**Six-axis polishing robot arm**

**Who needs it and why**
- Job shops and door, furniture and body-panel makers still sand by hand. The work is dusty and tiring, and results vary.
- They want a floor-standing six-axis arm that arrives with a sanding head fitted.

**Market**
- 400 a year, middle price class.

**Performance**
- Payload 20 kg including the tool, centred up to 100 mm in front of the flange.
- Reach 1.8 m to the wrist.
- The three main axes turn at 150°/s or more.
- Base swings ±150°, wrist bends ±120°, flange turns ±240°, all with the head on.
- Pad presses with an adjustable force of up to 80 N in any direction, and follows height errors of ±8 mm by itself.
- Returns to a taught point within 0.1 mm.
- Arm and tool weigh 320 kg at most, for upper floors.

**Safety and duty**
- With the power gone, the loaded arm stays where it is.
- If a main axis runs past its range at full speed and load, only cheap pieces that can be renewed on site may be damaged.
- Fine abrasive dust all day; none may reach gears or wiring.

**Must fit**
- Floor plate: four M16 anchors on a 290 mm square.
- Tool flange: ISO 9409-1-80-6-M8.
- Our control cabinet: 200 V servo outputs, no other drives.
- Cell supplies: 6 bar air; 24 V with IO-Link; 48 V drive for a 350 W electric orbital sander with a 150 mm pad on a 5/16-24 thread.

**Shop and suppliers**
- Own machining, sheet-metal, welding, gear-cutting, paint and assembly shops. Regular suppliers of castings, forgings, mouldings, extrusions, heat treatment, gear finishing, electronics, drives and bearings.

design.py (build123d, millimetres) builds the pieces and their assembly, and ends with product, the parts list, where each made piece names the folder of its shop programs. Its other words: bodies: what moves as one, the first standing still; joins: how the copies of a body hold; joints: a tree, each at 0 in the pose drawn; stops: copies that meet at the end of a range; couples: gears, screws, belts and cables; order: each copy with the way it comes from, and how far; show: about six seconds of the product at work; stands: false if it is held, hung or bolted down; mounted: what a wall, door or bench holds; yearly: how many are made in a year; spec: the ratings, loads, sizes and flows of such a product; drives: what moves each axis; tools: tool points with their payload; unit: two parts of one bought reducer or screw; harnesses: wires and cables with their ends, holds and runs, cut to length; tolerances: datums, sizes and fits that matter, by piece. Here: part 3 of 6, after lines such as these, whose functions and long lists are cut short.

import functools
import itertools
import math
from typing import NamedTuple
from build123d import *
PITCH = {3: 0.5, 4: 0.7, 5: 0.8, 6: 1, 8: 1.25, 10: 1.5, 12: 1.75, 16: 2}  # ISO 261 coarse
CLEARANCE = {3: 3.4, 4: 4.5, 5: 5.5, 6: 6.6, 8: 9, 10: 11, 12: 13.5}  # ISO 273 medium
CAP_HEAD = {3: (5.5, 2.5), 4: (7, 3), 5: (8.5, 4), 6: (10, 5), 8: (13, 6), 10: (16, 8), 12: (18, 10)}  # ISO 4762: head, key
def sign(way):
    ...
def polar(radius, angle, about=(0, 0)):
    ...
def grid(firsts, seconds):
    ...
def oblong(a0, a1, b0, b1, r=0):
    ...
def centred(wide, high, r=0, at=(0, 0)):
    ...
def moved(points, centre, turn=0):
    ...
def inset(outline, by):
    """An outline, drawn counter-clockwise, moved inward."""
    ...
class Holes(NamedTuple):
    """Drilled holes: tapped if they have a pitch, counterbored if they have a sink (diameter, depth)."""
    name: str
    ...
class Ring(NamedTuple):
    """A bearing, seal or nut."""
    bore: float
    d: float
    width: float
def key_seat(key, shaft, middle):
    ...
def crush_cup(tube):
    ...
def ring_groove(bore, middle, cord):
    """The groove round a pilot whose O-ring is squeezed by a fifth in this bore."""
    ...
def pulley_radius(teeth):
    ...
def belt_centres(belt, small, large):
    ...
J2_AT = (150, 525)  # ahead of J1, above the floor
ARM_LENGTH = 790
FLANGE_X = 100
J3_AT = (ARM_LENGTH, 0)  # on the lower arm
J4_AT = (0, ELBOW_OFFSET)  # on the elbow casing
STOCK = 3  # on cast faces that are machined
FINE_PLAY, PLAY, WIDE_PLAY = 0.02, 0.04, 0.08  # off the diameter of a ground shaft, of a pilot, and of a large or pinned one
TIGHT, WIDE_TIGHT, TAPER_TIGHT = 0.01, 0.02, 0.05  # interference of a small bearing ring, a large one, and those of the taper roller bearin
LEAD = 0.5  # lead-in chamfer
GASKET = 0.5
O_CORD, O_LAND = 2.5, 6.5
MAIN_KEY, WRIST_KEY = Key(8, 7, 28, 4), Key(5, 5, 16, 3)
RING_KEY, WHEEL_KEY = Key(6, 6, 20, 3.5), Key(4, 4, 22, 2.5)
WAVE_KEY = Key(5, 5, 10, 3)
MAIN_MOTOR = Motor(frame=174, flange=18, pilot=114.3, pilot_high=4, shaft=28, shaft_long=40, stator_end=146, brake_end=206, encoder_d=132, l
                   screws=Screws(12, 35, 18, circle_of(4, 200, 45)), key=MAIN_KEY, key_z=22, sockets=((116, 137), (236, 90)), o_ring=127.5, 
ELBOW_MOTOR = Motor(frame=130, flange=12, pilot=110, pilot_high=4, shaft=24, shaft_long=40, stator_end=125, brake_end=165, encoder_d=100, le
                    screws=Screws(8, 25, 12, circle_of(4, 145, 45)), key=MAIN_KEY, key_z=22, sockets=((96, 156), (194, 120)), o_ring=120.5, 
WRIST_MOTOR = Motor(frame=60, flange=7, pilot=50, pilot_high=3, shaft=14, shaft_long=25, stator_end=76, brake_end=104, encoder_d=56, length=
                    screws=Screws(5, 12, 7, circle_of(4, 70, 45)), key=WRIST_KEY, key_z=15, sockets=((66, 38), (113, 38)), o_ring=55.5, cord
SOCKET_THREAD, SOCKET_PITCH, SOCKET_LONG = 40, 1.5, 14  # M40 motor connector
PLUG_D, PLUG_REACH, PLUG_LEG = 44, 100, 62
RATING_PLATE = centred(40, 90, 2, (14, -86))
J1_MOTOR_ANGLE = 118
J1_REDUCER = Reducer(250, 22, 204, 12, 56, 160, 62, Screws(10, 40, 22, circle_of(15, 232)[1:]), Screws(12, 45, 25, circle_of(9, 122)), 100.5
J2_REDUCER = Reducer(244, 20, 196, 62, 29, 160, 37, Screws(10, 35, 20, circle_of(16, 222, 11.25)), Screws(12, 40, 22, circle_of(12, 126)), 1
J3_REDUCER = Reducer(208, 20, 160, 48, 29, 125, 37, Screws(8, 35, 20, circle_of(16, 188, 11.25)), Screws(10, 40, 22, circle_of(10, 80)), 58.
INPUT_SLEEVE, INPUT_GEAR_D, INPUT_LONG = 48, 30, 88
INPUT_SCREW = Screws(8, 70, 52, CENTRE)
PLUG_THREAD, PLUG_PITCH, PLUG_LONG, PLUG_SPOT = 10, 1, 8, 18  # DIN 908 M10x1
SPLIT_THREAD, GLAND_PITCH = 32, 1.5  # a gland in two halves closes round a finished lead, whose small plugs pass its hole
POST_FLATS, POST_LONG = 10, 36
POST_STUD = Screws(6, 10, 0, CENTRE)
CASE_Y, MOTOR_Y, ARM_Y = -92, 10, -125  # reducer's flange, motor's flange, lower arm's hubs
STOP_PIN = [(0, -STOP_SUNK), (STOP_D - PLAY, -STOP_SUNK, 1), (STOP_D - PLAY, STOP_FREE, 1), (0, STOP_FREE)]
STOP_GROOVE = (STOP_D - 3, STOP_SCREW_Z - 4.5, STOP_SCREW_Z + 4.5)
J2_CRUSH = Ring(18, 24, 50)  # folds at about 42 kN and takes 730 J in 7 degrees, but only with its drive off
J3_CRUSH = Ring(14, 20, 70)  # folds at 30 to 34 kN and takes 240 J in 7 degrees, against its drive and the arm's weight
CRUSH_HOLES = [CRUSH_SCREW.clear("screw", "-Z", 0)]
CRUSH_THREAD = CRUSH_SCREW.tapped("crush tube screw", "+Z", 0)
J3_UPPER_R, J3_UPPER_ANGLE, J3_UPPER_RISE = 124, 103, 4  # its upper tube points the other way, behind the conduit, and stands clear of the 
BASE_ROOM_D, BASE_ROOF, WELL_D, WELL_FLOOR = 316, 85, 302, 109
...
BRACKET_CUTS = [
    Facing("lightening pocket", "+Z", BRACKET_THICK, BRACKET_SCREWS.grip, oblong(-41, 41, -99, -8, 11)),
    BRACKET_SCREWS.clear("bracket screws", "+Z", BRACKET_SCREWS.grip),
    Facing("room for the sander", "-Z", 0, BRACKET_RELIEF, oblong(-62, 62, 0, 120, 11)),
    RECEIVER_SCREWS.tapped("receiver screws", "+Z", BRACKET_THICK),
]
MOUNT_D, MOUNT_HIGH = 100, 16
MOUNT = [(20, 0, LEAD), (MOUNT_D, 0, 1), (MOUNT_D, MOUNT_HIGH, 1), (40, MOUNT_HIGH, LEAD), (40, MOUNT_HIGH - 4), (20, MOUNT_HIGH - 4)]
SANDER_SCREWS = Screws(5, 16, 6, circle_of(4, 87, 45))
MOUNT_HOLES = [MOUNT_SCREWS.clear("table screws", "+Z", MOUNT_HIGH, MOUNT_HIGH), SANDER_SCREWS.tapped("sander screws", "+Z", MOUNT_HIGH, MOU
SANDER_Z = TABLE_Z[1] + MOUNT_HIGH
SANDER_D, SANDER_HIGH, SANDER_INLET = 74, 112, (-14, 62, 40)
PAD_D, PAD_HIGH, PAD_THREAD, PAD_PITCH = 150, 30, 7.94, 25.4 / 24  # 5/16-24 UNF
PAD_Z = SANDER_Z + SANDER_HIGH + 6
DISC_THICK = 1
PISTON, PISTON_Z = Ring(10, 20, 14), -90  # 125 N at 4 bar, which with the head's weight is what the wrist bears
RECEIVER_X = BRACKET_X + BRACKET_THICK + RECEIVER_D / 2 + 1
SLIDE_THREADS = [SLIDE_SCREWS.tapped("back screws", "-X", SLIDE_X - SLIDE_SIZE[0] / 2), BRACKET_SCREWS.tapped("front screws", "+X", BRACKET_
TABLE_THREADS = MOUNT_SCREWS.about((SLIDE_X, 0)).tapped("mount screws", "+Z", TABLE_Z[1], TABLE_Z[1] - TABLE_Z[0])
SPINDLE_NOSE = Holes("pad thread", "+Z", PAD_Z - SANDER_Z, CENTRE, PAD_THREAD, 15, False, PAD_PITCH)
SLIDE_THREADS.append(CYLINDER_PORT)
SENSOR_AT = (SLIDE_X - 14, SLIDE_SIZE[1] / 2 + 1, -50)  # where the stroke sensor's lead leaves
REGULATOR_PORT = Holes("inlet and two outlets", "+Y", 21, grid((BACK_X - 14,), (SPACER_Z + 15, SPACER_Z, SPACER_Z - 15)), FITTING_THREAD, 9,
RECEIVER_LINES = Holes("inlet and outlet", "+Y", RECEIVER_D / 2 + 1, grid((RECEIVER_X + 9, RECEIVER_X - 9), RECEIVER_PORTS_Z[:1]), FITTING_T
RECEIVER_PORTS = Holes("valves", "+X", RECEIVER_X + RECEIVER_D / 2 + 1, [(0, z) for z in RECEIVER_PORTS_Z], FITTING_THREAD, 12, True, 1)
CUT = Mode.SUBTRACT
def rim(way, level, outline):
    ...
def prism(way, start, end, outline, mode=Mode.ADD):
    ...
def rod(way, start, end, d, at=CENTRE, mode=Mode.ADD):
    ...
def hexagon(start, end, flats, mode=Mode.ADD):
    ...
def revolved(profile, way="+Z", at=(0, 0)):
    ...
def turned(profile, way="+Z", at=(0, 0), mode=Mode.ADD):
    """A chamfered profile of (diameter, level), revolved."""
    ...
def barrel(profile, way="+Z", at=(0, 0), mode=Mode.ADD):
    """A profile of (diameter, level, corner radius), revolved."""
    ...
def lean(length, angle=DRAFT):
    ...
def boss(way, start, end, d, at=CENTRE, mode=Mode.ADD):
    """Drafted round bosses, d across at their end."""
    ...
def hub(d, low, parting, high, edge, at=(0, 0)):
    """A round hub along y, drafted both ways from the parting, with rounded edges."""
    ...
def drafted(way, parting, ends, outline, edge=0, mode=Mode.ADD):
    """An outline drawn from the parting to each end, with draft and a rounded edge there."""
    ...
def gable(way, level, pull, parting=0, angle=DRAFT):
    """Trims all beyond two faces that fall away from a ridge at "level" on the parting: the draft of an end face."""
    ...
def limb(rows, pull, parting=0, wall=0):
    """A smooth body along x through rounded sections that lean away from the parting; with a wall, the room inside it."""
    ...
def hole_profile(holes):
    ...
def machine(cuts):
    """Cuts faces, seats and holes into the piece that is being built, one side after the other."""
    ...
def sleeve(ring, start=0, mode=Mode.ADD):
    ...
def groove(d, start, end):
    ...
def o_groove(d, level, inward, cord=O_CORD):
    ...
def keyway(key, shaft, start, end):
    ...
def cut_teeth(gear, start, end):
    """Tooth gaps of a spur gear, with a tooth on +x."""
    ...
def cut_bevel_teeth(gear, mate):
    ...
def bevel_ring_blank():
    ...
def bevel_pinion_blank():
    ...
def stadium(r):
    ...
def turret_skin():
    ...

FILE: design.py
@functools.cache
def turret_cores():
    with BuildPart() as core:
        prism("+Z", TURRET_Z - 50, DECK_Z - 14, inset(DECK_OUTLINE[::-1], 9))
        gable("-Z", TURRET_Z - 40, "+Y")
        with BuildPart(mode=CUT):  # walls of the gear room and bosses under the deck
            rod("+Z", TURRET_Z - STOCK, TURRET_Z + 32, J1_REDUCER.flange + 4)
            rod("+Z", TURRET_Z, DECK_Z, J1_REDUCER.pilot + 22)
            rod("+Z", TURRET_Z + 8, DECK_Z, 92, [J1_MOTOR_AT])
            rod("+Z", J1_MOTOR_Z - 14, DECK_Z, 140, [J1_MOTOR_AT])
            rod("+Z", J1_MOTOR_Z - 32, DECK_Z, 28, MAIN_MOTOR.screws.about(J1_MOTOR_AT, J1_MOTOR_ANGLE).at)
            rod("+Z", TURRET_Z - STOCK, DECK_Z, J1_STOP_BOSS, [J1_STOP_AT])
            rod("+Z", DECK_POST_Z - 38, DECK_Z, 32, EYEBOLTS.at)
            for y in (UPRIGHT_Y + 1, FAR_WALL_Y - TURRET_WALL - 3):  # ribs under the column's walls
                prism("+Z", TURRET_Z + 4, DECK_Z, oblong(60, 200, y, y + TURRET_WALL + 2))
        rough = J1_REDUCER.pilot - 2 * STOCK
        barrel([(0, TURRET_Z - 20, 0), (rough, TURRET_Z - 20, 0), (rough, TURRET_Z + 13, 0), (J1_REDUCER.pilot + 3, TURRET_Z + 15, 0), (J1_REDUCER.pilot + 3, DECK_Z - 19, 6),
                (124, DECK_Z - 19, 5), (122, J1_BEARING_Z - STOCK, 0), (58, J1_BEARING_Z - STOCK, 0), (58, DECK_Z - 3, 0), (52, DECK_Z + 3, 0), (0, DECK_Z + 3, 0)])
        rod("+Z", J1_GEAR_Z + J1_FACE + 2, DECK_Z, 26, [p for p in MAIN_MOTOR.screws.about(J1_MOTOR_AT, J1_MOTOR_ANGLE).at if math.hypot(*p) < 110], CUT)
        rod("+Z", J1_GEAR_Z - 6, J1_MOTOR_Z - 2, 74, [J1_MOTOR_AT])
        with BuildPart():
            drafted("+Y", 0, [UPRIGHT_Y + TURRET_WALL, FAR_WALL_Y - TURRET_WALL], CABLE_BAY)
            for trim in (BUTTRESS_FACET, MOTOR_FLANK):
                split(bisect_by=trim.offset(2 - TURRET_WALL), keep=Keep.BOTTOM)
        drafted("+Y", 0, [FAR_WALL_Y + 35], moved(inset(BAY_WINDOW, -1), BAY_AT))
        boss("+Y", PORT_Y, BAY_POST_Y + STOCK, 16, [BAY_POST_AT], CUT)
        boss("+Y", UPRIGHT_Y + 12, BUTTRESS_Y - 28, PORT_BORE - 3, [TURRET_PORT])
        rough = J2_REDUCER.pilot - 2 * STOCK
        barrel([(0, CASE_Y - 35, 0), (rough - 4, CASE_Y - 35, 0), (rough, CASE_Y - STOCK, 0), (rough, CASE_Y + 27, 0), (HEAD_D - 26, CASE_Y + 28, 8),
                (HEAD_D - 24, MOTOR_Y - 15, 8), (72, MOTOR_Y - 15, 0), (68, MOTOR_Y + 35, 0), (0, MOTOR_Y + 35, 0)], "+Y", J2_AT)
        boss("+Y", MOTOR_Y, MOTOR_Y - 32, 26, MAIN_MOTOR.screws.about(J2_AT).at, CUT)
    return core.part


def make_turret():
    with BuildPart() as turret:
        add(turret_skin())
        add(turret_cores(), mode=CUT)
        machine([*TURRET_CUTS, STOP_THREAD])
    return turret.part


@functools.cache
def arm_skin():
    with BuildPart() as skin:
        limb(ARM_ROWS, "+Y", ARM_PARTING)
        drafted("+Y", ARM_PARTING, [ARM_PARTING - 26, ARM_PARTING + 16], ARM_PAD, 4)
        for at, d, outer, well in (((0, 0), SHOULDER_HUB_D, SHOULDER_HUB_Y - STOCK, SHOULDER_WELL), (J3_AT, ELBOW_HUB_D, ELBOW_HUB_Y, ELBOW_WELL)):
            hub(d, outer, ARM_PARTING, ARM_Y + STOCK, 9, at)
            floor = HUB_FLOOR_Y - STOCK
            barrel([(0, floor, 0), (well - 4, floor, 5), (well, outer - 1, 0), (0, outer - 1, 0)], "+Y", at, CUT)
        boss("+Y", ARM_PARTING, CLAMP_Y - STOCK, 16, ARM_CLAMP_SCREWS.at)
        for top, outline in zip(LUG_TOPS, ARM_LUGS):
            drafted("+Y", ARM_PARTING, [top + STOCK, ARM_PARTING - 18], outline, 2)
    return skin.part


@functools.cache
def arm_cores():
    with BuildPart() as core:
        limb(ARM_ROWS[1:], "+Y", ARM_PARTING, ARM_WALL)
        rod("+Y", -220, -100, SHOULDER_HUB_D - 14, mode=CUT)
        rod("+Y", -220, -100, ELBOW_HUB_D - 6, [J3_AT], CUT)
        prism("+Y", -220, -100, oblong(0, 84, -150, 150), CUT)
        prism("+Y", -220, -100, oblong(ARM_LENGTH - 66, ARM_LENGTH, -150, 150), CUT)
        boss("+Y", CLAMP_Y, CLAMP_Y + 22, 16, ARM_CLAMP_SCREWS.at, CUT)
        for outline in ARM_LUGS:  # each lug goes on as a pillar from wall to wall
            prism("+Y", -220, -100, outline, CUT)
        prism("+Y", -220, -100, UPPER_LUG_WEB, CUT)
        boss("+Y", ARM_PARTING, ARM_PARTING + 65, CORE_HOLE_D - 10, [at for _, at in CORE_HOLES])
    return core.part

def make_lower_arm():
    with BuildPart() as arm:
        add(arm_skin())
        add(arm_cores(), mode=CUT)
        machine(ARM_CUTS)
        add([place * revolved(hole_profile(CRUSH_THREAD)) for place in J2_CRUSH_PLACES], mode=CUT)
    return arm.part


@functools.cache
def casing_skin():
    (y0, z0, r), _, (y1, z1, _), _ = RIM_OUTLINE
    with BuildPart() as skin:
        limb(CASING_ROWS, "+Y")
        prism("+X", CASING_BACK - 10, CASING_BACK + RIM_LONG, [(0, z0, 0), (y1, z0 + lean(y1), r), (y1, z1 - lean(y1), r), (0, z1, 0), (y0, z1 - lean(y0), r), (y0, z0 + lean(y0), r)])
        gable("-X", CASING_BACK - 5, "+Y")
        gable("+X", CASING_FRONT + 5, "+Y")
        drafted("+Y", 0, [CHEEK_Y, MOTOR_Y + 2], CHEEK_OUTLINE, 8)
        hub(HUB_D, CASE_Y - STOCK, 0, MOTOR_Y - 2, 4)
        for level, outline in ((CASE_Y - STOCK, J3_PAD_OUTLINE), (J3_SHOULDER_Y, J3_SHOULDER_OUTLINE)):
            drafted("+Y", -50, [level], moved(outline, (0, 0), J3_STOP_TURN))
        for level, outline in ((J3_UPPER_Y - STOCK, J3_UPPER_PAD), (J3_SHOULDER_Y - J3_UPPER_RISE, J3_UPPER_SHOULDER)):
            drafted("+Y", -70, [level], moved(outline, J3_UPPER_AT, J3_UPPER_TURN))
        drafted("+Y", -70, [CASE_Y - STOCK], oblong(CASING_PORT[0] - 43, CASING_PORT[0] + 43, CASING_PORT[1] - 43, CASING_PORT[1] + 43, 12))
        for d, at in ((24, OIL_PLUGS_AT), (36, [SIGHT_GLASS_AT]), (50, [GLAND_AT])):
            boss("+Y", 70, BOSS_Y + 2, d, at)
        boss("+Z", FILLER_Z - 10, FILLER_Z + 2, 22, [FILLER_AT])
    return skin.part


@functools.cache
def casing_cores():
    with BuildPart() as core:
        limb([(CASING_BACK - 45, *CASING_ROWS[0][1:]), *CASING_ROWS], "+Y", wall=CASING_WALL)
        gable("-X", CASING_BACK - 40, "+Y")
        with BuildPart(mode=CUT):  # the lid's flange, the bearing wall and the barrel's front ring
            prism("+X", LAND_X + 2, LAND_X + 22, oblong(-100, 100, 50, 310))
            prism("+X", LAND_X - STOCK, LAND_X + 2, LID_OUTLINE)
            for at, d in GEAR_ROOM:
                rod("+X", 0, 50, d, [at], CUT)
            prism("+X", WALL_X - 2, WALL_FRONT, oblong(-100, 100, 50, 310))
            rod("+X", WALL_X - 2, WALL_FRONT, SLEEVE_NOSE - 2 * STOCK, [J4_AT], CUT)
            rod("+X", WALL_X - 2, WALL_FRONT, OIL_WAY_D, OIL_WAYS, CUT)
            prism("+X", CASING_FRONT - 26, CASING_FRONT + 30, oblong(-100, 100, 50, 310))
        rough = SLEEVE_PILOT - 2 * STOCK
        turned([(0, CASING_FRONT - 40), (rough, CASING_FRONT - 40), (rough, CASING_FRONT + 40), (0, CASING_FRONT + 50)], "+X", J4_AT)
        rough = J3_REDUCER.pilot - 2 * STOCK
        rod("+Y", CASE_Y, CASE_Y + J3_REDUCER.sunk + 12, J3_REDUCER.pilot + 2 * CASING_WALL + 2, mode=CUT)
        boss("+Y", CASE_Y, CASE_Y + 29, 22, [J3_STOP_SCREWS.about((0, 0), J3_STOP_TURN).at[0], J3_REDUCER.case_screws.at[2]], CUT)  # they keep two threads out of the oil
        barrel([(0, CASE_Y - 35, 0), (rough - 4, CASE_Y - 35, 0), (rough, CASE_Y - STOCK, 0), (rough, CASE_Y + J3_REDUCER.sunk + 4, 0), (120, CASE_Y + J3_REDUCER.sunk + 5, 0),
                (116, MOTOR_Y - 16, 0), (72, MOTOR_Y - 16, 0), (68, MOTOR_Y + 35, 0), (0, MOTOR_Y + 35, 0)], "+Y")
        prism("+Y", CASE_Y + 27, MOTOR_Y - 13, CHEEK_ROOM)
        boss("+Y", MOTOR_Y, MOTOR_Y - 25, 18, ELBOW_MOTOR.screws.at, CUT)
    return core.part


def make_elbow_casing():
    with BuildPart() as casing:
        add(casing_skin())
        add(casing_cores(), mode=CUT)
        machine(CASING_CUTS)
    return casing.part


@functools.cache
def rear_cover_skin():
    with BuildPart() as skin:
        drafted("+X", STOCK, [-REAR_COVER_HIGH], RIM_OUTLINE, 6)
    return skin.part


@functools.cache
def rear_cover_cores():
    with BuildPart() as core:
        drafted("+X", STOCK, [COVER_WALL - REAR_COVER_HIGH, 30], inset(RIM_OUTLINE, COVER_WALL + 1), 4)
        for y, z in REAR_COVER_SCREWS.at:
            lug = centred(24, 18, 6, (y * 1.05, z)) if abs(y) > 60 else centred(18, 24, 6, (y, z + 4))
            drafted("+X", COVER_WALL - REAR_COVER_HIGH - 1, [STOCK], lug, mode=CUT)
    return core.part


def make_rear_cover():
    with BuildPart() as cover:
        add(rear_cover_skin())
        add(rear_cover_cores(), mode=CUT)
        machine(REAR_COVER_CUTS)
    return cover.part


@functools.cache
def forearm_skin():
    with BuildPart() as skin:
        limb(FOREARM_ROWS, "+Z")
        with BuildPart(mode=CUT):
            prism("+Y", -100, 100, oblong(0, 100, -100, 100))
            barrel([(0, -100, 0), (2 * NOSE_R - 30, -100, 0), (2 * NOSE_R, -76, 20), (2 * NOSE_R, 76, 20), (2 * NOSE_R - 30, 100, 0), (0, 100, 0)], "+Y", mode=CUT)
        prism("+Y", -SIDE_Y - 8, SIDE_Y + 8, stadium(COVER_R + 1))
        for way in ("+Y", "-Y"):
            gable(way, sign(way) * (SIDE_Y + 4), "+Z")
        gable("-X", FOREARM_BACK - 4, "+Z")
        for level in (100, -100):
            drafted("+Z", level, [0], inset(oblong(FORK_X, 120, -FORK_HALF, FORK_HALF, 24), -lean(level)), mode=CUT)
        drafted("+Z", 0, [-FORK_LUG_HALF, FORK_LUG_HALF + 2], [(FORK_X - 4, -17, 0), (FORK_LUG_AT[0] + 15, -17, 14), (FORK_LUG_AT[0] + 15, 17, 14), (FORK_X - 4, 17, 0)])
        drafted("+Z", 60, [MANIFOLD_Z + STOCK], oblong(MANIFOLD_X - 22, MANIFOLD_X + 22, -42, 42, 8))
    return skin.part


@functools.cache
def forearm_cores():
    with BuildPart() as core:
        (x0, z0, r), _, (x1, z1, _), _ = WINDOW
        prism("+Y", -130, 130, [(x0, z0, r), (x1, z0, r), (x1 + lean(z1), 0, 0), (x1, z1, r), (x0, z1, r), (x0 - lean(z1), 0, 0)])
        for way in ("+Y", "-Y"):
            gable(way, sign(way) * 122, "+Z")
        limb([(NECK_X, *FOREARM_ROWS[1][1:]), *FOREARM_ROWS[2:5], (FORK_X - 10, *FOREARM_ROWS[5][1:])], "+Z", wall=FOREARM_WALL)
        turned([(0, FOREARM_BACK - 45), (122, FOREARM_BACK - 35), (122, SPINDLE_X - STOCK), (NECK_HOLE, SPINDLE_X - STOCK), (NECK_HOLE, NECK_X + 10), (0, NECK_X + 10)], "+X")
        rod("+Z", TIE_BAR_Z - 6, 80, TIE_BAR_D + 2, grid(TIE_BAR_X, (TIE_BAR_Y,)), CUT)
        rod("+X", *TIE_BAR_X, TIE_BAR_D, [(TIE_BAR_Y, TIE_BAR_Z)], CUT)
        turned([(0, -125), (68, -118), (68, 118), (0, 125)], "+Y")
    return core.part


def make_forearm():
    with BuildPart() as forearm:
        add(forearm_skin())
        add(forearm_cores(), mode=CUT)
        machine(FOREARM_CUTS)
    return forearm.part


def dish(profile, mode=Mode.ADD):
    """A body through outlines round the side cover's two centres, each (radius, z, radius of the edge there)."""
    with BuildPart(mode=Mode.PRIVATE) as body:
        loft([Face(rim("+Z", z, stadium(r))) for r, z, _ in profile], ruled=True)
        for _, z, edge in profile[1:]:
            fillet(body.edges().filter_by_position(Axis.Z, z - 0.01, z + 0.01), edge)
    add(body.part, mode=mode)


@functools.cache
def side_cover_skin():
    with BuildPart() as skin:
        dish([(COVER_R, -STOCK, 0), (COVER_R - 0.4, 7, 4), (COVER_TOP_R, COVER_HIGH, 8)])
    return skin.part


@functools.cache
def side_cover_cores():
    with BuildPart() as core:
        dish([(COVER_ROOM_R + 0.5, -STOCK, 0), (COVER_ROOM_R - 0.5, 14, 6), (COVER_TOP_R - 3, COVER_HIGH - COVER_WALL, 5)])
        dish([(COVER_ROOM_R + 0.5, -STOCK, 0), (COVER_ROOM_R - 1.5, -25, 3)])
    return core.part


def make_side_cover():
    with BuildPart() as cover:
        add(side_cover_skin())
        add(side_cover_cores(), mode=CUT)
        machine(SIDE_COVER_CUTS)
    return cover.part


@functools.cache
def wrist_skin():
    with BuildPart() as skin:
        rod("+Y", -70, 70, EAR_D)
        for way in ("+Y", "-Y"):
            gable(way, sign(way) * (EAR_Y + 5), "+X")
        prism("+Z", -60, 60, [(0, -SLOT_HALF, 0), (0, SLOT_HALF, 0), (-60, SLOT_HALF + lean(60, 3), 0), (-60, -SLOT_HALF - lean(60, 3), 0)], CUT)
        front = BARREL_FRONT + STOCK
        barrel([(0, BARREL_BACK, 0), (BARREL_D - 1, BARREL_BACK, 7), (BARREL_D, 0, 0), (BARREL_D - 2 * lean(front, 1.2), front, 0), (0, front, 0)], "+X")
        barrel([(0, BARREL_BACK, 0), (43, BARREL_BACK, 0), (42, 0, 0), (43, 12, 0), (76, 12, 6), (80, front, 0), (0, front, 0)], "+X", mode=CUT)
    return skin.part


def make_wrist_housing():
    with BuildPart() as housing:
        add(wrist_skin())
        machine(WRIST_CUTS)
    return housing.part


# ---------------------------------------------------------------- Turned pieces and gears


def turned_piece(profile, cuts=(), o_rings=()):
    with BuildPart() as piece:
        turned(profile)
        for o_ring in o_rings:
            groove(*ring_groove(*o_ring))
        machine(cuts)
    return piece.part


def plate_piece(outline, thick, cuts=()):
    with BuildPart() as piece:
        prism("+Z", 0, thick, outline)
        machine(cuts)
    return piece.part


def make_cable_tube():
    return turned_piece(TUBE, TUBE_HOLES, [TUBE_RING])


def make_centre_gear():
    with BuildPart() as gear:
        turned(CENTRE_GEAR)
        machine(CENTRE_GEAR_HOLES)
        cut_teeth(J1_WHEEL, 0, J1_FACE)
    return gear.part


def make_j1_pinion():
    with BuildPart() as pinion:
        turned(J1_PINION_BLANK)
        keyway(MAIN_KEY, MAIN_MOTOR.shaft, 0, J1_PINION_SEAT)
        cut_teeth(J1_PINION, *J1_PINION_TEETH_Z)
    return pinion.part


def make_ring_gear():
    with BuildPart() as gear:
        turned(RING_GEAR_BLANK)
        keyway(RING_KEY, RING_SEAT, 0, RING_HUB)
        cut_teeth(RING_GEAR, 0, RING_FACE)
    return gear.part


def make_pinion_shaft():
    with BuildPart() as shaft:
        turned(LAY_SHAFT)
        groove(*LAY_GROOVE)
        machine(LAY_SHAFT_CUTS)
        cut_teeth(LAY_PINION, *LAY_TEETH_X)
    return shaft.part


def make_j4_wheel():
    with BuildPart() as gear:
        turned(LAY_WHEEL_BLANK)
        keyway(WHEEL_KEY, WHEEL_SEAT, 0, WHEEL_HUB)
        cut_teeth(LAY_WHEEL, *WHEEL_TEETH)
    return gear.part


def make_j4_pinion():
    with BuildPart() as pinion:
        turned(J4_PINION_BLANK)
        groove(*J4_PINION_NECK)
        rod("+Z", *KEYWAY_RELIEF[1:], KEYWAY_RELIEF[0], mode=CUT)
        keyway(WRIST_KEY, WRIST_MOTOR.shaft, *J4_KEYWAY_Z)
        cut_teeth(J4_PINION, *J4_PINION_TEETH_Z)
    return pinion.part


def make_spindle():
    with BuildPart() as spindle:
        turned(SPINDLE)
        groove(*SPINDLE_GROOVE)
        machine(SPINDLE_CUTS)
    return spindle.part


def make_bearing_sleeve():
    return turned_piece(SLEEVE, SLEEVE_HOLES, [SLEEVE_RING])


def make_j5_input_shaft():
    return turned_piece(J5_SHAFT, J5_SHAFT_CUTS)


def make_j5_input_cover():
    return turned_piece(WAVE_COVER, WAVE_COVER_HOLES)


def make_trunnion():
    return turned_piece(TRUNNION, TRUNNION_HOLES)


def make_bevel_pinion():
    with BuildPart() as pinion:
        turned(bevel_pinion_blank())
        groove(*BEVEL_GROOVE)
        machine(BEVEL_PINION_CUTS)
        cut_bevel_teeth(BEVEL_PINION, BEVEL_RING)
    return pinion.part


def make_bevel_ring():
    with BuildPart() as gear:
        turned(bevel_ring_blank())
        machine(BEVEL_RING_HOLES)
        cut_bevel_teeth(BEVEL_RING, BEVEL_PINION)
    return gear.part


def make_liner():
    with BuildPart() as liner:
        turned(LINER)
        groove(*LINER_GROOVE)
    return liner.part


def make_cable_guide():
    with BuildPart() as guide:
        turned(GUIDE)
        hexagon(GUIDE_X[1] - GUIDE_END, GUIDE_X[1], GUIDE_FLATS + 0.2, CUT)
    return guide.part


def make_spindle_liner():
    with BuildPart() as liner:
        sleeve(SPINDLE_LINER)
    return liner.part


def make_stop_pin():
    with BuildPart() as pin:
        turned(STOP_PIN)
        groove(*STOP_GROOVE)
    return pin.part


@functools.cache
def make_j2_crush_tube():
    return turned_piece(crush_cup(J2_CRUSH), CRUSH_HOLES)


@functools.cache
def make_j3_crush_tube():
    return turned_piece(crush_cup(J3_CRUSH), CRUSH_HOLES)


def make_tool_flange():
    return turned_piece(FLANGE, FLANGE_HOLES)


def make_j6_cap():
    return turned_piece(J6_CAP, J6_CAP_HOLES)


def make_adapter():
    return turned_piece(ADAPTER, ADAPTER_CUTS)


def make_sander_mount():
    return turned_piece(MOUNT, MOUNT_HOLES)


# ---------------------------------------------------------------- Milled and laser-cut pieces


def make_gear_lid():
    with BuildPart() as lid:
        prism("+Z", -LID_PAD, LID_THICK, LID_OUTLINE)
        machine(LID_CUTS)
    return lid.part


def make_back_plate():
    return plate_piece(BACK_OUTLINE, BACK_THICK, BACK_CUTS)

def make_spacer():
    return plate_piece(SPACER_OUTLINE, SPACER_THICK, SPACER_CUTS)


def make_receiver_bracket():
    return plate_piece(BRACKET_OUTLINE, BRACKET_THICK, BRACKET_CUTS)


def make_manifold():
    return plate_piece(centred(*MANIFOLD_SIZE[:2], 4), MANIFOLD_SIZE[2], MANIFOLD_HOLES)


def make_j1_stop():
    return plate_piece(J1_BLOCK_OUTLINE, J1_BLOCK_HIGH, J1_BLOCK_CUTS)


@functools.cache
def make_j3_stop():
    return plate_piece(J3_STOP_OUTLINE, J3_STOP_HIGH, J3_STOP_CUTS)


def clamp_half(outline, holes):
    with BuildPart() as half:
        prism("+Z", 0, CLAMP_THICK, outline)
        rod("+Z", 0, CLAMP_THICK, CONDUIT_D, mode=CUT)
        rod("+Z", 0, CLAMP_THICK, HOSE_EYE_D, [(HOSE_EYE_AT, 0)], CUT)
        machine(holes)
    return half.part


def make_clamp_saddle():
    return clamp_half(SADDLE_OUTLINE, SADDLE_HOLES)


def make_clamp_band():
    return clamp_half(BAND_OUTLINE, BAND_HOLES)


def make_panel():
    with BuildPart() as panel:
        prism("+Z", 0, PANEL_THICK, PANEL_OUTLINE)
        for socket in SOCKETS:
            prism("+Z", 0, PANEL_THICK, centred(SOCKET_CUT, socket.cut, 2, socket.at), CUT)
        machine(PANEL_HOLES + PANEL_THREADS)
    return panel.part


def make_bay_cover():
    return plate_piece(BAY_COVER_OUTLINE, BAY_COVER_THICK, [BAY_SCREWS.clear("screws", "-Z", 0, BAY_COVER_THICK), BAY_GLANDS])


def make_floor_cover():
    with BuildPart() as cover:
        rod("+Z", 0, FLOOR_COVER_THICK, FLOOR_COVER_D)
        machine([FLOOR_SCREWS.clear("screws", "-Z", 0, FLOOR_COVER_THICK)])
    return cover.part


def make_shoulder_cap():
    with BuildPart() as cap:
        rod("+Z", 0, CAP_SCREWS.grip, CAP_D)
        rod("+Z", 0, CAP_SCREWS.grip, CAP_PORT_D, [CAP_PORT_AT], CUT)
        machine([CAP_SCREWS.clear("screws", "-Z", 0)])
    return cap.part


def make_motor_plate():
    with BuildPart() as plate:
        prism("+Z", 0, PLATE_THICK, PLATE_OUTLINE)
        with BuildSketch():
            Circle(WRIST_MOTOR.pilot / 2 + 0.2)
            with Locations(*PLATE_SCREWS.at):
                SlotCenterToCenter(PLATE_SLOT, CLEARANCE[PLATE_SCREWS.m])
        extrude(amount=PLATE_THICK, mode=CUT)
        machine(PLATE_HOLES)
    return plate.part


def make_retainer():
    with BuildPart() as ring:
        sleeve(RETAINER)
        machine([RETAINER_SCREWS.clear("screws", "-Z", 0)])
    return ring.part


def make_guard():
    return plate_piece(GUARD_OUTLINE, GUARD_THICK, [GUARD_SCREWS.clear("screws", "-Z", 0)])


def make_lid_gasket():
    with BuildPart() as gasket:
        prism("+Z", 0, GASKET, LID_OUTLINE)
        for at, d in GEAR_ROOM:
            rod("+Z", 0, GASKET, d, [at], CUT)
        rod("+Z", 0, GASKET, CLEARANCE[LID_SCREWS.m], LID_SCREWS.at + LID_DOWELS, CUT)
    return gasket.part


def frame_gasket(outline, opening, screws):
    with BuildPart() as gasket:
        prism("+Z", 0, GASKET, outline)
        prism("+Z", 0, GASKET, opening, CUT)
        rod("+Z", 0, GASKET, CLEARANCE[screws.m], screws.at, CUT)
    return gasket.part


def make_side_gasket():
    return frame_gasket(stadium(COVER_R), stadium(COVER_ROOM_R), COVER_SCREWS)


def make_rear_gasket():
    return frame_gasket(inset(RIM_OUTLINE, 1), inset(RIM_OUTLINE, 14), REAR_COVER_SCREWS)


def make_panel_gasket():
    return frame_gasket(PANEL_OUTLINE, PANEL_WINDOW, PANEL_SCREWS)


def make_bay_gasket():
    return frame_gasket(BAY_COVER_OUTLINE, BAY_WINDOW, BAY_SCREWS)


def make_floor_gasket():
    with BuildPart() as gasket:
        sleeve(Ring(BASE_ROOM_D, FLOOR_COVER_D, GASKET))
        rod("+Z", 0, GASKET, 18, FLOOR_SCREWS.at)
        rod("+Z", 0, GASKET, CLEARANCE[FLOOR_SCREWS.m], FLOOR_SCREWS.at, CUT)
    return gasket.part


def make_battery_gasket():
    with BuildPart() as gasket:
        prism("+Z", 0, GASKET, centred(24, 82, 5))
        prism("+Z", 0, GASKET, centred(BATTERY_SIDE, BATTERY_SIDE, 14))
        rod("+Z", 0, GASKET, 10, [(BATTERY_LEAD_AT[0] - BOARD_AT[0], 0)], CUT)
        rod("+Z", 0, GASKET, CLEARANCE[BATTERY_SCREWS.m], BATTERY_SCREWS.at, CUT)
    return gasket.part


@functools.cache
def make_conduit_gasket():
    with BuildPart() as gasket:
        prism("+Z", 0, GASKET, PORT_OUTLINE)
        rod("+Z", 0, GASKET, PORT_BORE, mode=CUT)
        rod("+Z", 0, GASKET, CLEARANCE[PORT_SCREWS.m], PORT_SCREWS.at, CUT)
    return gasket.part


def make_board():
    with BuildPart() as board:
        prism("+Z", 0, BOARD_THICK, centred(*BOARD_SIZE))
        rod("+Z", 0, BOARD_THICK, BOARD_HOLE, BOARD_SCREWS.at, CUT)
    return board.part


# ---------------------------------------------------------------- Bought parts: fasteners, bearings, seals


@functools.cache
def make_cap_screw(m, length):
    head, flats = CAP_HEAD[m]
    with BuildPart() as screw:
        turned([(0, -length), (m, -length, min(0.12 * m, 0.6)), (m, 0), (head, 0), (head, m, 0.1 * m), (0, m)])
        hexagon(0.45 * m, m, flats, CUT)
    return screw.part


@functools.cache
def make_set_screw(m=SET_SCREW, length=SET_SCREW_LONG):
    with BuildPart() as screw:
        turned([(0, -length), (m, -length, 0.6), (m, 0), (0, 0)])
        hexagon(-2.5, 0, m / 2, CUT)
    return screw.part


@functools.cache
def make_dowel(d, length):
    return turned_piece([(0, 0), (d, 0, LEAD), (d, length, LEAD), (0, length)])


def make_diamond_pin():
    shank = DOWEL_D + WIDE_TIGHT
    with BuildPart() as pin:
        turned([(0, 0), (shank, 0, LEAD), (shank, DOWEL_LONG / 2), (DOWEL_D, DOWEL_LONG / 2), (DOWEL_D, DOWEL_LONG, LEAD), (0, DOWEL_LONG)])
        for side in (1, -1):
            prism("+Z", DOWEL_LONG / 2, DOWEL_LONG, [(side * x, y, 0) for x, y in ((0.3, -4), (4, -4), (4, 4), (0.3, 4), (2.6, 0))], CUT)
    return pin.part


@functools.cache
def make_key(key):
    with BuildPart() as piece:
        prism("+X", 0, key.height, centred(key.width, key.length, key.width / 2))
    return piece.part


@functools.cache
def make_washer(ring):
    with BuildPart() as washer:
        sleeve(ring)
    return washer.part


def make_circlip(clip):
    with BuildPart() as ring:
        sleeve(clip)
        prism("+Z", 0, clip.width, oblong(0, clip.d, -clip.bore / 12, clip.bore / 12), CUT)
    return ring.part


def make_lock_nut():
    with BuildPart() as nut:
        turned([(J4_NUT.bore, 0), (J4_NUT.d, 0, 1), (J4_NUT.d, J4_NUT.width, 4), (J4_NUT.bore, J4_NUT.width)])
        with PolarLocations(J4_NUT.d / 2, 4):
            Box(7, 8, 3 * J4_NUT.width, mode=CUT)
    return nut.part


@functools.cache
def make_o_ring(d, cord=O_CORD):
    with BuildPart() as ring:
        Torus(d / 2, cord / 2)
    return ring.part


@functools.cache
def make_seal(seal):
    deep, wide = seal.d - seal.bore, seal.width
    shape = [(0.15, 0), (1, 0), (1, 1), (0.8, 1), (0.8, 0.25), (0.35, 0.25), (0.35, 0.85), (0.15, 0.85), (0, 0.75), (0, 0.68), (0.15, 0.4)]
    return turned_piece([(seal.bore + a * deep, b * wide) for a, b in shape])


@functools.cache
def make_bearing(size, inner, rollers=False):
    """The outer ring, or the inner ring with its row of balls or crossed rollers."""
    middle, deep, half = (size.bore + size.d) / 2, size.d - size.bore, size.width / 2
    row = min(0.14 * deep, 0.6 * half) + (0 if inner else 0.03)
    with BuildPart() as ring:
        sleeve(size._replace(d=middle - 0.16 * deep) if inner else size._replace(bore=middle + 0.16 * deep))
        if rollers:
            turned([(middle - 2 * row, half), (middle, half - row), (middle + 2 * row, half), (middle, half + row)], mode=Mode.ADD if inner else CUT)
        else:
            with Locations((0, 0, half)):
                Torus(middle / 2, row, mode=Mode.ADD if inner else CUT)
    return ring.part


@functools.cache
def make_taper_bearing(inner):
    bore, d, wide = J4_BEARING
    cone = [(bore, 0), (bore + 9, 0), (bore + 9, 2.5), (d - 9.52, 2), (d - 3.02, 15), (bore + 16, 16.5), (bore + 16, wide), (bore, wide)]
    return turned_piece(cone if inner else [(d - 10.5, 0), (d, 0), (d, 16), (d - 2.5, 16)])


@functools.cache
def make_screw_plug():
    with BuildPart() as plug:
        turned([(0, -PLUG_LONG), (PLUG_THREAD, -PLUG_LONG, LEAD), (PLUG_THREAD, 0), (14, 0), (14, 3, LEAD), (0, 3)])
        hexagon(-2, 3, 5, CUT)
    return plug.part


def hexagon_body(thread_d, thread_long, flats, high, nose, length, bore):
    with BuildPart() as body:
        rod("+Z", -thread_long, 0, thread_d)
        hexagon(0, high, flats)
        turned([(0, high), (nose, high), (nose, length, 1), (0, length)])
        rod("+Z", -thread_long, length, bore, mode=CUT)
    return body.part


def make_sight_glass():
    with BuildPart() as glass:
        add(hexagon_body(SIGHT_THREAD, 9, 24, 6, 21, 8, 15))
        rod("+Z", 2, 5, 15)
    return glass.part


@functools.cache
def make_gland(bore, m=GLAND_THREAD):
    return hexagon_body(m, 8, m + 3, 14, m + 1, 22, bore)


@functools.cache
def make_gland_half(bore):
    with BuildPart() as half:
        add(make_gland(bore, SPLIT_THREAD))
        split(bisect_by=Plane.YZ)
    return half.part


@functools.cache
def make_fitting(hose):
    return hexagon_body(FITTING_THREAD, 7, 13, 12, hose + 4.5, FITTING_LONG, 0.75 * hose)


@functools.cache
def make_post(long=POST_LONG):
    with BuildPart() as post:
        rod("+Z", -POST_STUD.length, 0, POST_STUD.m)
        hexagon(0, long - 11, POST_FLATS)
        prism("+Y", -4, 4, oblong(-10, 10, long - 12, long, 2))
        prism("+Y", -4, 4, oblong(-6, 6, long - 9, long - 3, 1), CUT)
    return post.part


@functools.cache
def make_core_plug():
    d = CORE_HOLE_D + CORE_PLUG_TIGHT
    return turned_piece([(0, -CORE_PLUG_HIGH), (d, -CORE_PLUG_HIGH, 1.5), (d, 0), (d - 3, 0), (d - 3, 1.5 - CORE_PLUG_HIGH, 0.6), (0, 1.5 - CORE_PLUG_HIGH)])


@functools.cache
def make_tube_bush(bore):
    with BuildPart() as bush:
        barrel([(bore - 4, -BUSH_SUNK, 1), (bore, -BUSH_SUNK, 0), (bore, 0, 0), (bore + 6, 0, 0), (bore + 6, 3, 1), (bore - 4, 3, 3.5)])
    return bush.part


def make_port_cap():
    thick = CAP_SCREWS.grip
    return turned_piece([(0, -thick), (CAP_PORT_D - 4, -thick), (CAP_PORT_D - 4, -7), (CAP_PORT_D - 1, -7), (CAP_PORT_D + 1.2, -thick), (CAP_PORT_D, -thick), (CAP_PORT_D, 0),
                         (CAP_PORT_D + 10, 0), (CAP_PORT_D + 10, 3, 1.5), (CAP_PORT_D - 6, 3, 1), (CAP_PORT_D - 6, -1), (0, -1)])


@functools.cache
def make_conduit_flange():
    with BuildPart() as flange:
        prism("+Z", 0, PORT_SCREWS.grip - GASKET, PORT_OUTLINE)
        turned([(0, 0), (CONDUIT_D + 8, 0), (CONDUIT_D + 8, PORT_LONG, 2), (0, PORT_LONG)])
        turned([(0, 0), (PORT_BORE, 0), (PORT_BORE, 2), (CONDUIT_D, 2), (CONDUIT_D, PORT_LONG), (0, PORT_LONG)], mode=CUT)
        machine([PORT_SCREWS.clear("screws", "-Z", 0)])
    return flange.part


# ---------------------------------------------------------------- Bought parts: motors, reducers, belts


def motor_section(motor, start, end, outline=None, d=0):
    """A length of a motor's body, fluted at the corners for its screws."""
    prism("+Z", -start, -end, outline) if outline else rod("+Z", -start, -end, d)
    rod("+Z", -start, -end, CAP_HEAD[motor.screws.m][0] + 5, motor.screws.at, CUT)


def motor_socket(motor, behind, mouth):
    at = (0, -behind)
    if motor is WRIST_MOTOR:
        prism("+X", 20, mouth, centred(18, 14, 1, at))
    else:
        prism("+X", motor.encoder_d / 2 - 10, mouth - SOCKET_LONG - 2, centred(50, 50, 14, at))
        rod("+X", mouth - SOCKET_LONG - 2, mouth, SOCKET_THREAD, [at])


def make_stator(motor):
    with BuildPart() as stator:
        motor_section(motor, motor.flange, motor.stator_end, centred(motor.frame, motor.frame, 0.3 * motor.frame))
        prism("+Z", -motor.flange, 0, centred(motor.frame, motor.frame, 0.11 * motor.frame))
        turned([(0, 0), (motor.pilot - PLAY, 0), (motor.pilot - PLAY, motor.pilot_high, LEAD), (0, motor.pilot_high)])
        motor_socket(motor, *motor.sockets[0])
        if motor is MAIN_MOTOR:
            prism("+Y", -motor.frame / 2 - 1, -motor.frame / 2, RATING_PLATE)
        rod("+Z", -motor.stator_end, motor.pilot_high, motor.shaft + 6.1, mode=CUT)
        rod("+Z", 4 - motor.stator_end, -motor.flange - 4, 0.52 * motor.frame + 1, mode=CUT)
        machine([motor.screws.clear("screws", "+Z", 0)])
        o_groove(motor.o_ring, 0, -1, motor.cord)
    return stator.part


def make_brake(motor):
    with BuildPart() as brake:
        motor_section(motor, motor.stator_end, motor.brake_end - 8, centred(motor.frame, motor.frame, 0.36 * motor.frame))
        motor_section(motor, motor.brake_end - 8, motor.brake_end, d=0.98 * motor.frame)
        rod("+Z", -motor.brake_end, -motor.stator_end, motor.shaft + 6.1, mode=CUT)
        rod("+Z", -motor.stator_end - 14.2, -motor.stator_end - 7.8, 0.6 * motor.frame + 2, mode=CUT)
    return brake.part


def make_encoder(motor):
    with BuildPart() as encoder:
        barrel([(0, -motor.brake_end, 0), (motor.encoder_d, -motor.brake_end, 0), (motor.encoder_d, -motor.length, 4), (0, -motor.length, 0)])
        motor_socket(motor, *motor.sockets[1])
        rod("+Z", -motor.brake_end - 14, -motor.brake_end, 0.55 * motor.encoder_d + 3, mode=CUT)
    return encoder.part


def make_rotor(motor):
    with BuildPart() as rotor:
        turned([(0, -motor.brake_end - 12), (motor.shaft + 6, -motor.brake_end - 12), (motor.shaft + 6, motor.pilot_high), (motor.shaft - FINE_PLAY, motor.pilot_high),
                (motor.shaft - FINE_PLAY, motor.shaft_long, LEAD), (0, motor.shaft_long)])
        rod("+Z", 6 - motor.stator_end, -motor.flange - 6, 0.52 * motor.frame)  # magnets
        rod("+Z", -motor.stator_end - 14, -motor.stator_end - 8, 0.6 * motor.frame)  # brake disc
        rod("+Z", -motor.brake_end - 12, -motor.brake_end - 10, 0.55 * motor.encoder_d)  # code disc
        machine([key_seat(motor.key, motor.shaft, motor.key_z), *shaft_thread(motor)])
    return rotor.part


def shaft_thread(motor):
    return [] if motor is WRIST_MOTOR else [INPUT_SCREW.tapped("end screw", "+Z", motor.shaft_long)]


@functools.cache
def make_motor_plug():
    with BuildPart() as plug:
        with BuildLine(Plane.XZ):
            FilletPolyline((0, 0), (0, PLUG_REACH), (PLUG_LEG - 22, PLUG_REACH), radius=PLUG_D / 2 + 2)
        with BuildSketch():
            Circle(PLUG_D / 2)
        sweep()
        turned([(0, 0), (SOCKET_THREAD, 0), (SOCKET_THREAD, -SOCKET_LONG), (50, -SOCKET_LONG, 1), (50, 16, 1), (0, 16)])
        turned([(0, 50), (48, 50, 1), (48, 62, 1), (0, 62)])
        turned([(0, PLUG_LEG - 22), (34, PLUG_LEG - 22), (34, PLUG_LEG, 6), (0, PLUG_LEG)], "+X", (0, PLUG_REACH))
    return plug.part


def reducer_waist(size, gap=0):
    """Where case and carrier meet, past the seal and the two main bearings."""
    collar, deep = size.carrier + gap, size.carrier - 14 + gap
    return [(collar, size.nose - 20), (deep, size.nose - 27), (deep, 17 - size.sunk), (collar, 10 - size.sunk), (collar, -size.sunk)]


def make_reducer_case(size, seal):  # the unit's outside and mounting; its pins, discs, cranks and main bearings are left out
    body = size.pilot - 4
    with BuildPart() as case:
        turned([*reducer_waist(size, 0.1), (body, -size.sunk, 1), (body, -11), (size.pilot - WIDE_PLAY, -10), (size.pilot - WIDE_PLAY, 0), (size.flange, 0, LEAD), (size.flange, size.flange_high, 1.5),
                (body, size.flange_high), (body, size.nose, 1), (seal.d, size.nose), (seal.d, size.nose - seal.width), (size.carrier + 0.1, size.nose - seal.width)])
        o_groove(size.pilot + O_LAND, 0, 1)
        machine([size.case_screws.clear("screws", "-Z", 0)])
    return case.part


def make_reducer_carrier(size, bore):
    with BuildPart() as carrier:
        turned([(size.carrier - PLAY, size.output, LEAD), *reducer_waist(size, -PLAY), *bore])
        o_groove(size.o_ring, size.output, -1)
        machine([size.carrier_screws.tapped("screws", "+Z", size.output)])
    return carrier.part


def input_room(size):
    return [(INPUT_SLEEVE + 2, -size.sunk), (INPUT_SLEEVE + 2, -46), (INPUT_GEAR_D + 0.2, -46), (INPUT_GEAR_D + 0.2, 2), (12, 2), (12, size.output - 2),
            (size.o_ring - 10, size.output - 2), (size.o_ring - 10, size.output)]


def make_input_gear(motor):
    bored = motor.shaft_long - motor.pilot_high + 2
    with BuildPart() as gear:
        turned([(motor.shaft, 0, LEAD), (motor.shaft + 6, 0), (INPUT_SLEEVE, 2), (INPUT_SLEEVE, 48, 2), (INPUT_GEAR_D, 48), (INPUT_GEAR_D, INPUT_LONG, 1), (9, INPUT_LONG), (9, bored), (motor.shaft, bored)])
        keyway(motor.key, motor.shaft, 0, bored)
    return gear.part


def make_sun_sleeve():
    with BuildPart() as sun:
        turned([(SUN_BORE, -44), (SUN_D - 0.1, -44, 1), (SUN_D - 0.1, -10), (130, -10), (130, 0, LEAD), (J1_BEARING.bore - PLAY, 0), (J1_BEARING.bore - PLAY, 4, LEAD), (SUN_BORE, 4)])
        machine([SUN_THREADS])
    return sun.part


def make_wave_case():
    """Circular spline and the outer ring of its crossed roller bearing."""
    return turned_piece([(72, EAR_Y + 1), (WAVE_BODY_D, EAR_Y + 1, LEAD), (WAVE_BODY_D, WAVE_SEAT_Y), (WAVE_FLANGE_D - PLAY, WAVE_SEAT_Y, LEAD), (WAVE_FLANGE_D - PLAY, WAVE_COVER_Y),
                         (WAVE_CUP_D + 2.1, WAVE_COVER_Y), (WAVE_CUP_D + 2.1, WAVE_SEAT_Y), (72, WAVE_SEAT_Y - 2), (72, EAR_Y + 11), (79, EAR_Y + 7.5), (72, EAR_Y + 4)],
                        [WAVE_CASE_SCREWS.clear("screws", "+Z", WAVE_COVER_Y, WAVE_COVER_Y - WAVE_SEAT_Y)])


def make_flexspline():
    floor = EAR_Y + WAVE_OUTPUT_SCREWS.grip
    return turned_piece([(0, EAR_Y - 3), (WAVE_SPIGOT - PLAY, EAR_Y - 3, LEAD), (WAVE_SPIGOT - PLAY, EAR_Y), (71.9, EAR_Y), (71.9, EAR_Y + 4), (78.9, EAR_Y + 7.5), (71.9, EAR_Y + 11),
                         (71.9, EAR_Y + 14), (WAVE_CUP_D + 2, EAR_Y + 14), (WAVE_CUP_D + 2, WAVE_COVER_Y - 1), (WAVE_CUP_D, WAVE_COVER_Y - 1), (WAVE_CUP_D, floor),
                         (WAVE_BEARING.d, floor), (WAVE_BEARING.d, WAVE_BEARING_Y), (16, WAVE_BEARING_Y), (16, WAVE_BEARING_Y - 1), (0, WAVE_BEARING_Y - 1)],
                        [WAVE_OUTPUT_SCREWS.clear("screws", "+Z", floor)])


def make_wave_generator():
    with BuildPart() as generator:
        turned([(PULLEY_BEARING.bore + PLAY, WAVE_Y), (WAVE_CUP_D - 0.1, WAVE_Y, LEAD), (WAVE_CUP_D - 0.1, WAVE_Y + 8), (19, WAVE_Y + 8), (19, WAVE_COVER_Y + 0.5), (PULLEY_BEARING.bore + PLAY, WAVE_COVER_Y + 0.5)])
        keyway(WAVE_KEY, PULLEY_BEARING.bore, WAVE_Y, WAVE_COVER_Y + 0.5)
    return generator.part


def make_gearhead():
    with BuildPart() as case:
        prism("+Z", -GEARHEAD_LONG, 0, centred(WRIST_MOTOR.frame, WRIST_MOTOR.frame, 6))
        rod("+Z", 0, WRIST_MOTOR.pilot_high, WRIST_MOTOR.pilot - PLAY)
        turned([(0, -GEARHEAD_LONG), (WRIST_MOTOR.pilot, -GEARHEAD_LONG), (WRIST_MOTOR.pilot, -5.9), (20.1, -5.9), (20.1, 3), (0, 3)], mode=CUT)
        machine([WRIST_MOTOR.screws._replace(grip=GEARHEAD_LONG).clear("screws", "+Z", 0)])
    return case.part


def make_gearhead_carrier():
    with BuildPart() as carrier:
        turned([(0, -10), (10, -10), (10, -20), (49.9, -20), (49.9, -6), (20, -6), (20, 3), (WRIST_MOTOR.shaft - PLAY, 3), (WRIST_MOTOR.shaft - PLAY, WRIST_MOTOR.shaft_long, LEAD), (0, WRIST_MOTOR.shaft_long)])
        machine([key_seat(WRIST_KEY, WRIST_MOTOR.shaft, WRIST_MOTOR.key_z)])
    return carrier.part


def make_gearhead_sun():
    start, end = 5 - GEARHEAD_LONG, WRIST_MOTOR.shaft_long - GEARHEAD_LONG
    with BuildPart() as sun:
        turned([(WRIST_MOTOR.shaft, start, LEAD), (28, start), (28, -21), (9.8, -21), (9.8, -10.2), (0, -10.2), (0, end), (WRIST_MOTOR.shaft, end)])
        keyway(WRIST_KEY, WRIST_MOTOR.shaft, start, end)
    return sun.part


def pulley_thread(teeth, bore):
    outside = pulley_radius(teeth) - BELT_LAND
    return Holes("set screw", "+X", outside, [(0, WRIST_MOTOR.key_z + SIDE_Y - PULLEY_Y)], SET_SCREW, outside - WRIST_KEY.top(bore), True, PITCH[SET_SCREW])


@functools.cache
def make_pulley(teeth, bore):
    outside = pulley_radius(teeth) - BELT_LAND
    with BuildPart() as pulley:
        with BuildSketch():
            Circle(outside)
            with PolarLocations(outside, teeth):
                Rectangle(2 * BELT_TOOTH, 3, mode=CUT)
        extrude(amount=PULLEY_WIDE)
        for start in (0, PULLEY_WIDE - 1.5) if bore == WRIST_MOTOR.shaft else ():  # only the motor's has flanges: the belt slides onto the other
            rod("+Z", start, start + 1.5, 2 * outside + 5)
        rod("+Z", 0, PULLEY_WIDE, bore + PLAY, mode=CUT)
        keyway(WRIST_KEY, bore, 0, PULLEY_WIDE)
        machine([pulley_thread(teeth, bore)])
    return pulley.part


def make_belt(teeth, large):
    """A toothed belt round a large pulley at the origin and a motor pulley toward -x."""
    span, big, small = belt_centres(teeth, MOTOR_TEETH, large), pulley_radius(large), pulley_radius(MOTOR_TEETH)
    slant = math.degrees(math.asin((big - small) / span))
    with BuildPart() as belt:
        with BuildSketch(Plane.XY.offset((PULLEY_WIDE - BELT_WIDE) / 2)):
            for rise, mode in ((BELT_BACK, Mode.ADD), (-BELT_LAND, CUT)):
                with BuildLine():
                    front = ThreePointArc(*[polar(big + rise, a) for a in (-90 - slant, 0, 90 + slant)])
                    back = ThreePointArc(*[polar(small + rise, a, (-span, 0)) for a in (90 + slant, 180, 270 - slant)])
                    Line(front @ 1, back @ 0)
                    Line(back @ 1, front @ 0)
                make_face(mode=mode)
            for side in (1, -1):
                start = polar(big - BELT_LAND - 0.4, side * (90 + slant))
                with Locations(*[polar(BELT_PITCH * k, 180 + side * slant, start) for k in range(3, int(span / BELT_PITCH) - 2)]):
                    RegularPolygon(BELT_TOOTH - 0.3, 6)
        extrude(amount=BELT_WIDE)
    return belt.part


# ---------------------------------------------------------------- Bought parts: panel and tool


def make_panel_socket(size):
    hood = size.pitch - 10
    with BuildPart() as socket:
        prism("+Z", 0, size.screws.grip, centred(SOCKET_WIDE, size.pitch + 10, 4))
        prism("+Z", 0, 29, centred(SOCKET_WIDE, hood, 5))
        prism("+Z", 10, 29, centred(SOCKET_CUT, hood - 8, 2), CUT)
        prism("+Z", -SOCKET_DEEP, 22, centred(SOCKET_CUT - 7, size.cut - 4, 1))
        rod("+Z", 12, 22, 2.2, size.contacts, CUT)
        if size.heavy_rows:
            rod("+Z", 12, 22, 4.5, size.heavy_contacts, CUT)
        for side in (1, -1):  # pivots of the hood's lever
            rod("+Y", side * hood / 2, side * (hood / 2 + 4), 7, [(0, 17)])
        machine([size.screws.clear("screws", "-Z", 0)])
    return socket.part


@functools.cache
def make_standoff():
    with BuildPart() as standoff:
        rod("+Z", -PANEL_THICK, 0, BOARD_SCREWS.m)
        hexagon(0, STANDOFF, 5.5)
        machine([STANDOFF_THREAD])
    return standoff.part


def make_battery_box():
    with BuildPart() as box:
        prism("+Z", 0, BATTERY_SCREWS.grip - GASKET, centred(24, 82, 5))
        prism("+Z", 0, BATTERY_HIGH, centred(BATTERY_SIDE, BATTERY_SIDE, 14))
        rod("+Z", BATTERY_HIGH - CELL_LONG, BATTERY_HIGH, CELL_D + 0.4, CELLS_AT, CUT)
        machine([BATTERY_SCREWS.clear("screws", "-Z", 0), BATTERY_THREAD])
    return box.part


def make_battery_lid():
    return plate_piece(centred(BATTERY_SIDE, BATTERY_SIDE, 14), BATTERY_LID_SCREW.grip, [BATTERY_LID_SCREW.clear("screw", "-Z", 0)])


@functools.cache
def make_cell():
    return turned_piece([(0, 0), (CELL_D, 0, LEAD), (CELL_D, CELL_LONG - 1.5, LEAD), (7, CELL_LONG - 1.5), (7, CELL_LONG), (0, CELL_LONG)])


def slide_rods(start, end, play=0, mode=Mode.ADD):
    rod("+Z", start, end, PISTON.bore + play, [(SLIDE_X, 0)], mode)
    rod("+Z", start, end, 10 + play, [(SLIDE_X, -30), (SLIDE_X, 30)], mode)


def make_slide_body():
    wide, deep, high = SLIDE_SIZE
    with BuildPart() as body:
        prism("+Z", SLIDE_TOP - high, SLIDE_TOP, centred(wide, deep, 6, (SLIDE_X, 0)))
        for side in (1, -1):
            prism("+Y", side * (deep / 2 - 3), side * deep / 2, centred(50, 100, 4, (SLIDE_X, SLIDE_TOP - 72)), CUT)
        prism("+Z", SLIDE_TOP, SLIDE_TOP + 2, BELLOWS_NECK)
        prism("+Z", SENSOR_AT[2] - 50, SENSOR_AT[2], centred(10, 10, 1, SENSOR_AT[:2]))
        slide_rods(PISTON_Z - SLIDE_TRAVEL / 2 - 1, SLIDE_TOP + 2, 0.08, CUT)
        rod("+Z", PISTON_Z - SLIDE_TRAVEL / 2, PISTON_Z + PISTON.width + SLIDE_TRAVEL / 2, PISTON.d + 0.08, [(SLIDE_X, 0)], CUT)
        machine(SLIDE_THREADS)
    return body.part


def make_bellows():
    steps = 2 * BELLOWS_FOLDS
    with BuildPart() as bellows:
        for wall, mode in ((0, Mode.ADD), (BELLOWS_WALL, CUT)):
            folds = [rim("+Z", SLIDE_TOP + (TABLE_Z[0] - SLIDE_TOP) * k / steps, inset(BELLOWS_OUTLINE, wall + BELLOWS_DEEP * (1 - k % 2))) for k in range(steps + 1)]
            add(Solid.make_loft(folds, True), mode=mode)
    return bellows.part

def make_slide_table():
    with BuildPart() as table:
        prism("+Z", *TABLE_Z, centred(*SLIDE_SIZE[:2], 10, (SLIDE_X, 0)))
        prism("+Z", TABLE_Z[0] - 2, TABLE_Z[0], BELLOWS_NECK)
        slide_rods(PISTON_Z, TABLE_Z[0])
        rod("+Z", PISTON_Z, PISTON_Z + PISTON.width, PISTON.d, [(SLIDE_X, 0)])
        machine([TABLE_THREADS])
    return table.part


def make_sander():
    with BuildPart() as sander:
        barrel([(0, -3, 0), (40 - PLAY, -3, 0), (40 - PLAY, 0, 0), (MOUNT_D - 2, 0, 0), (MOUNT_D - 2, SANDER_SCREWS.grip, 1), (SANDER_D - 6, SANDER_SCREWS.grip, 2), (SANDER_D - 6, 20, 4),
                (SANDER_D, 26, 4), (SANDER_D, 62, 4), (SANDER_D - 10, 70, 4), (SANDER_D - 10, 78, 4), (SANDER_D, 88, 4), (SANDER_D, SANDER_HIGH, 2), (0, SANDER_HIGH, 0)])
        x, y, z = SANDER_INLET
        prism("+X", x, -x, oblong(0, y + 12, z - 12, z + 12, 8))
        rod("+Y", -50, 0, 18, [(0, z)])  # dust outlet
        turned([(0, 12), (40.4, 12), (40.4, 62), (20.1, 62), (20.1, SANDER_HIGH), (0, SANDER_HIGH)], mode=CUT)
        machine([SANDER_SCREWS.clear("screws", "-Z", 0)])
    return sander.part


def make_sander_spindle():
    top = PAD_Z - SANDER_Z
    return turned_piece([(0, 12.1), (40, 12.1), (40, 61.9), (20, 61.9), (20, top), (0, top)], [SPINDLE_NOSE])


def make_pad():
    with BuildPart() as pad:
        barrel([(0, -12, 0), (PAD_THREAD, -12, 0), (PAD_THREAD, 0, 0), (PAD_D - 26, 0, 3), (PAD_D - 24, 9, 0), (PAD_D - 30, 10, 0), (PAD_D, PAD_HIGH - 6, 2), (PAD_D, PAD_HIGH, 0), (0, PAD_HIGH, 0)])
    return pad.part


def make_disc():
    with BuildPart() as disc:
        rod("+Z", 0, DISC_THICK, PAD_D + 2)
    return disc.part


def union_core(play):
    return [(0, UNION_X[0]), (26 + play, UNION_X[0]), (26 + play, UNION_X[0] + 6 - play), (30 + play, UNION_X[0] + 6 - play), (30 + play, BACK_X + play), (0, BACK_X + play)]


def make_union():
    seat = FLANGE_X + ADAPTER_TOP
    with BuildPart() as union:
        turned([(0, UNION_X[0]), (UNION_D, UNION_X[0], 1), (UNION_D, seat - 4), (ADAPTER_BORE - WIDE_PLAY, seat - 4, LEAD), (ADAPTER_BORE - WIDE_PLAY, seat), (60, seat),
                (60, seat + UNION_SCREWS.grip), (UNION_D, seat + UNION_SCREWS.grip), (UNION_D, UNION_X[1], 1), (0, UNION_X[1])])
        turned(union_core(0.08), mode=CUT)
        machine([UNION_SCREWS.clear("screws", "-Z", seat)])
    return union.part


def make_union_shaft():
    with BuildPart() as shaft:
        turned(union_core(0))
        hexagon(UNION_TAIL, UNION_X[0], GUIDE_FLATS)
    return shaft.part


def make_regulator():
    x = BACK_X - REGULATOR_SCREWS.grip
    with BuildPart() as regulator:
        prism("+X", x, BACK_X, centred(42, 44, 4, (0, SPACER_Z)))
        barrel([(0, SPACER_Z, 0), (22, SPACER_Z, 0), (22, SPACER_Z + 40, 4), (0, SPACER_Z + 40, 0)], at=(x + 10, -34))
        prism("+X", x, BACK_X, oblong(-48, -20, SPACER_Z - 10, SPACER_Z + 18, 3))
        machine([REGULATOR_SCREWS.clear("screws", "+X", BACK_X), REGULATOR_PORT])
    return regulator.part


def make_receiver():
    low, high = RECEIVER_Z
    with BuildPart() as receiver:
        turned([(0, low), (RECEIVER_D, low, 2), (RECEIVER_D, low + 24), (RECEIVER_D - 4, low + 24), (RECEIVER_D - 4, high - 30), (RECEIVER_D, high - 30), (RECEIVER_D, high, 2), (0, high)], at=(RECEIVER_X, 0))
        for _, z in RECEIVER_SCREWS.at[:2]:
            prism("+X", BRACKET_X + BRACKET_THICK, BRACKET_X + BRACKET_THICK + RECEIVER_SCREWS.grip, centred(96, 18, 2, (0, z)))
        rod("+X", RECEIVER_X, RECEIVER_PORTS.level, 18, RECEIVER_PORTS.at)
        prism("+Y", 0, RECEIVER_LINES.level, centred(36, 18, 8, (RECEIVER_X, RECEIVER_PORTS_Z[0])))
        rod("+Z", low + 24, high - 30, RECEIVER_D - 10, [(RECEIVER_X, 0)], CUT)
        rod("+Z", low + 6, high - 14, RECEIVER_D - 16, [(RECEIVER_X, 0)], CUT)
        machine([RECEIVER_SCREWS.clear("screws", "-X", BRACKET_X + BRACKET_THICK), RECEIVER_PORTS, RECEIVER_LINES])
    return receiver.part
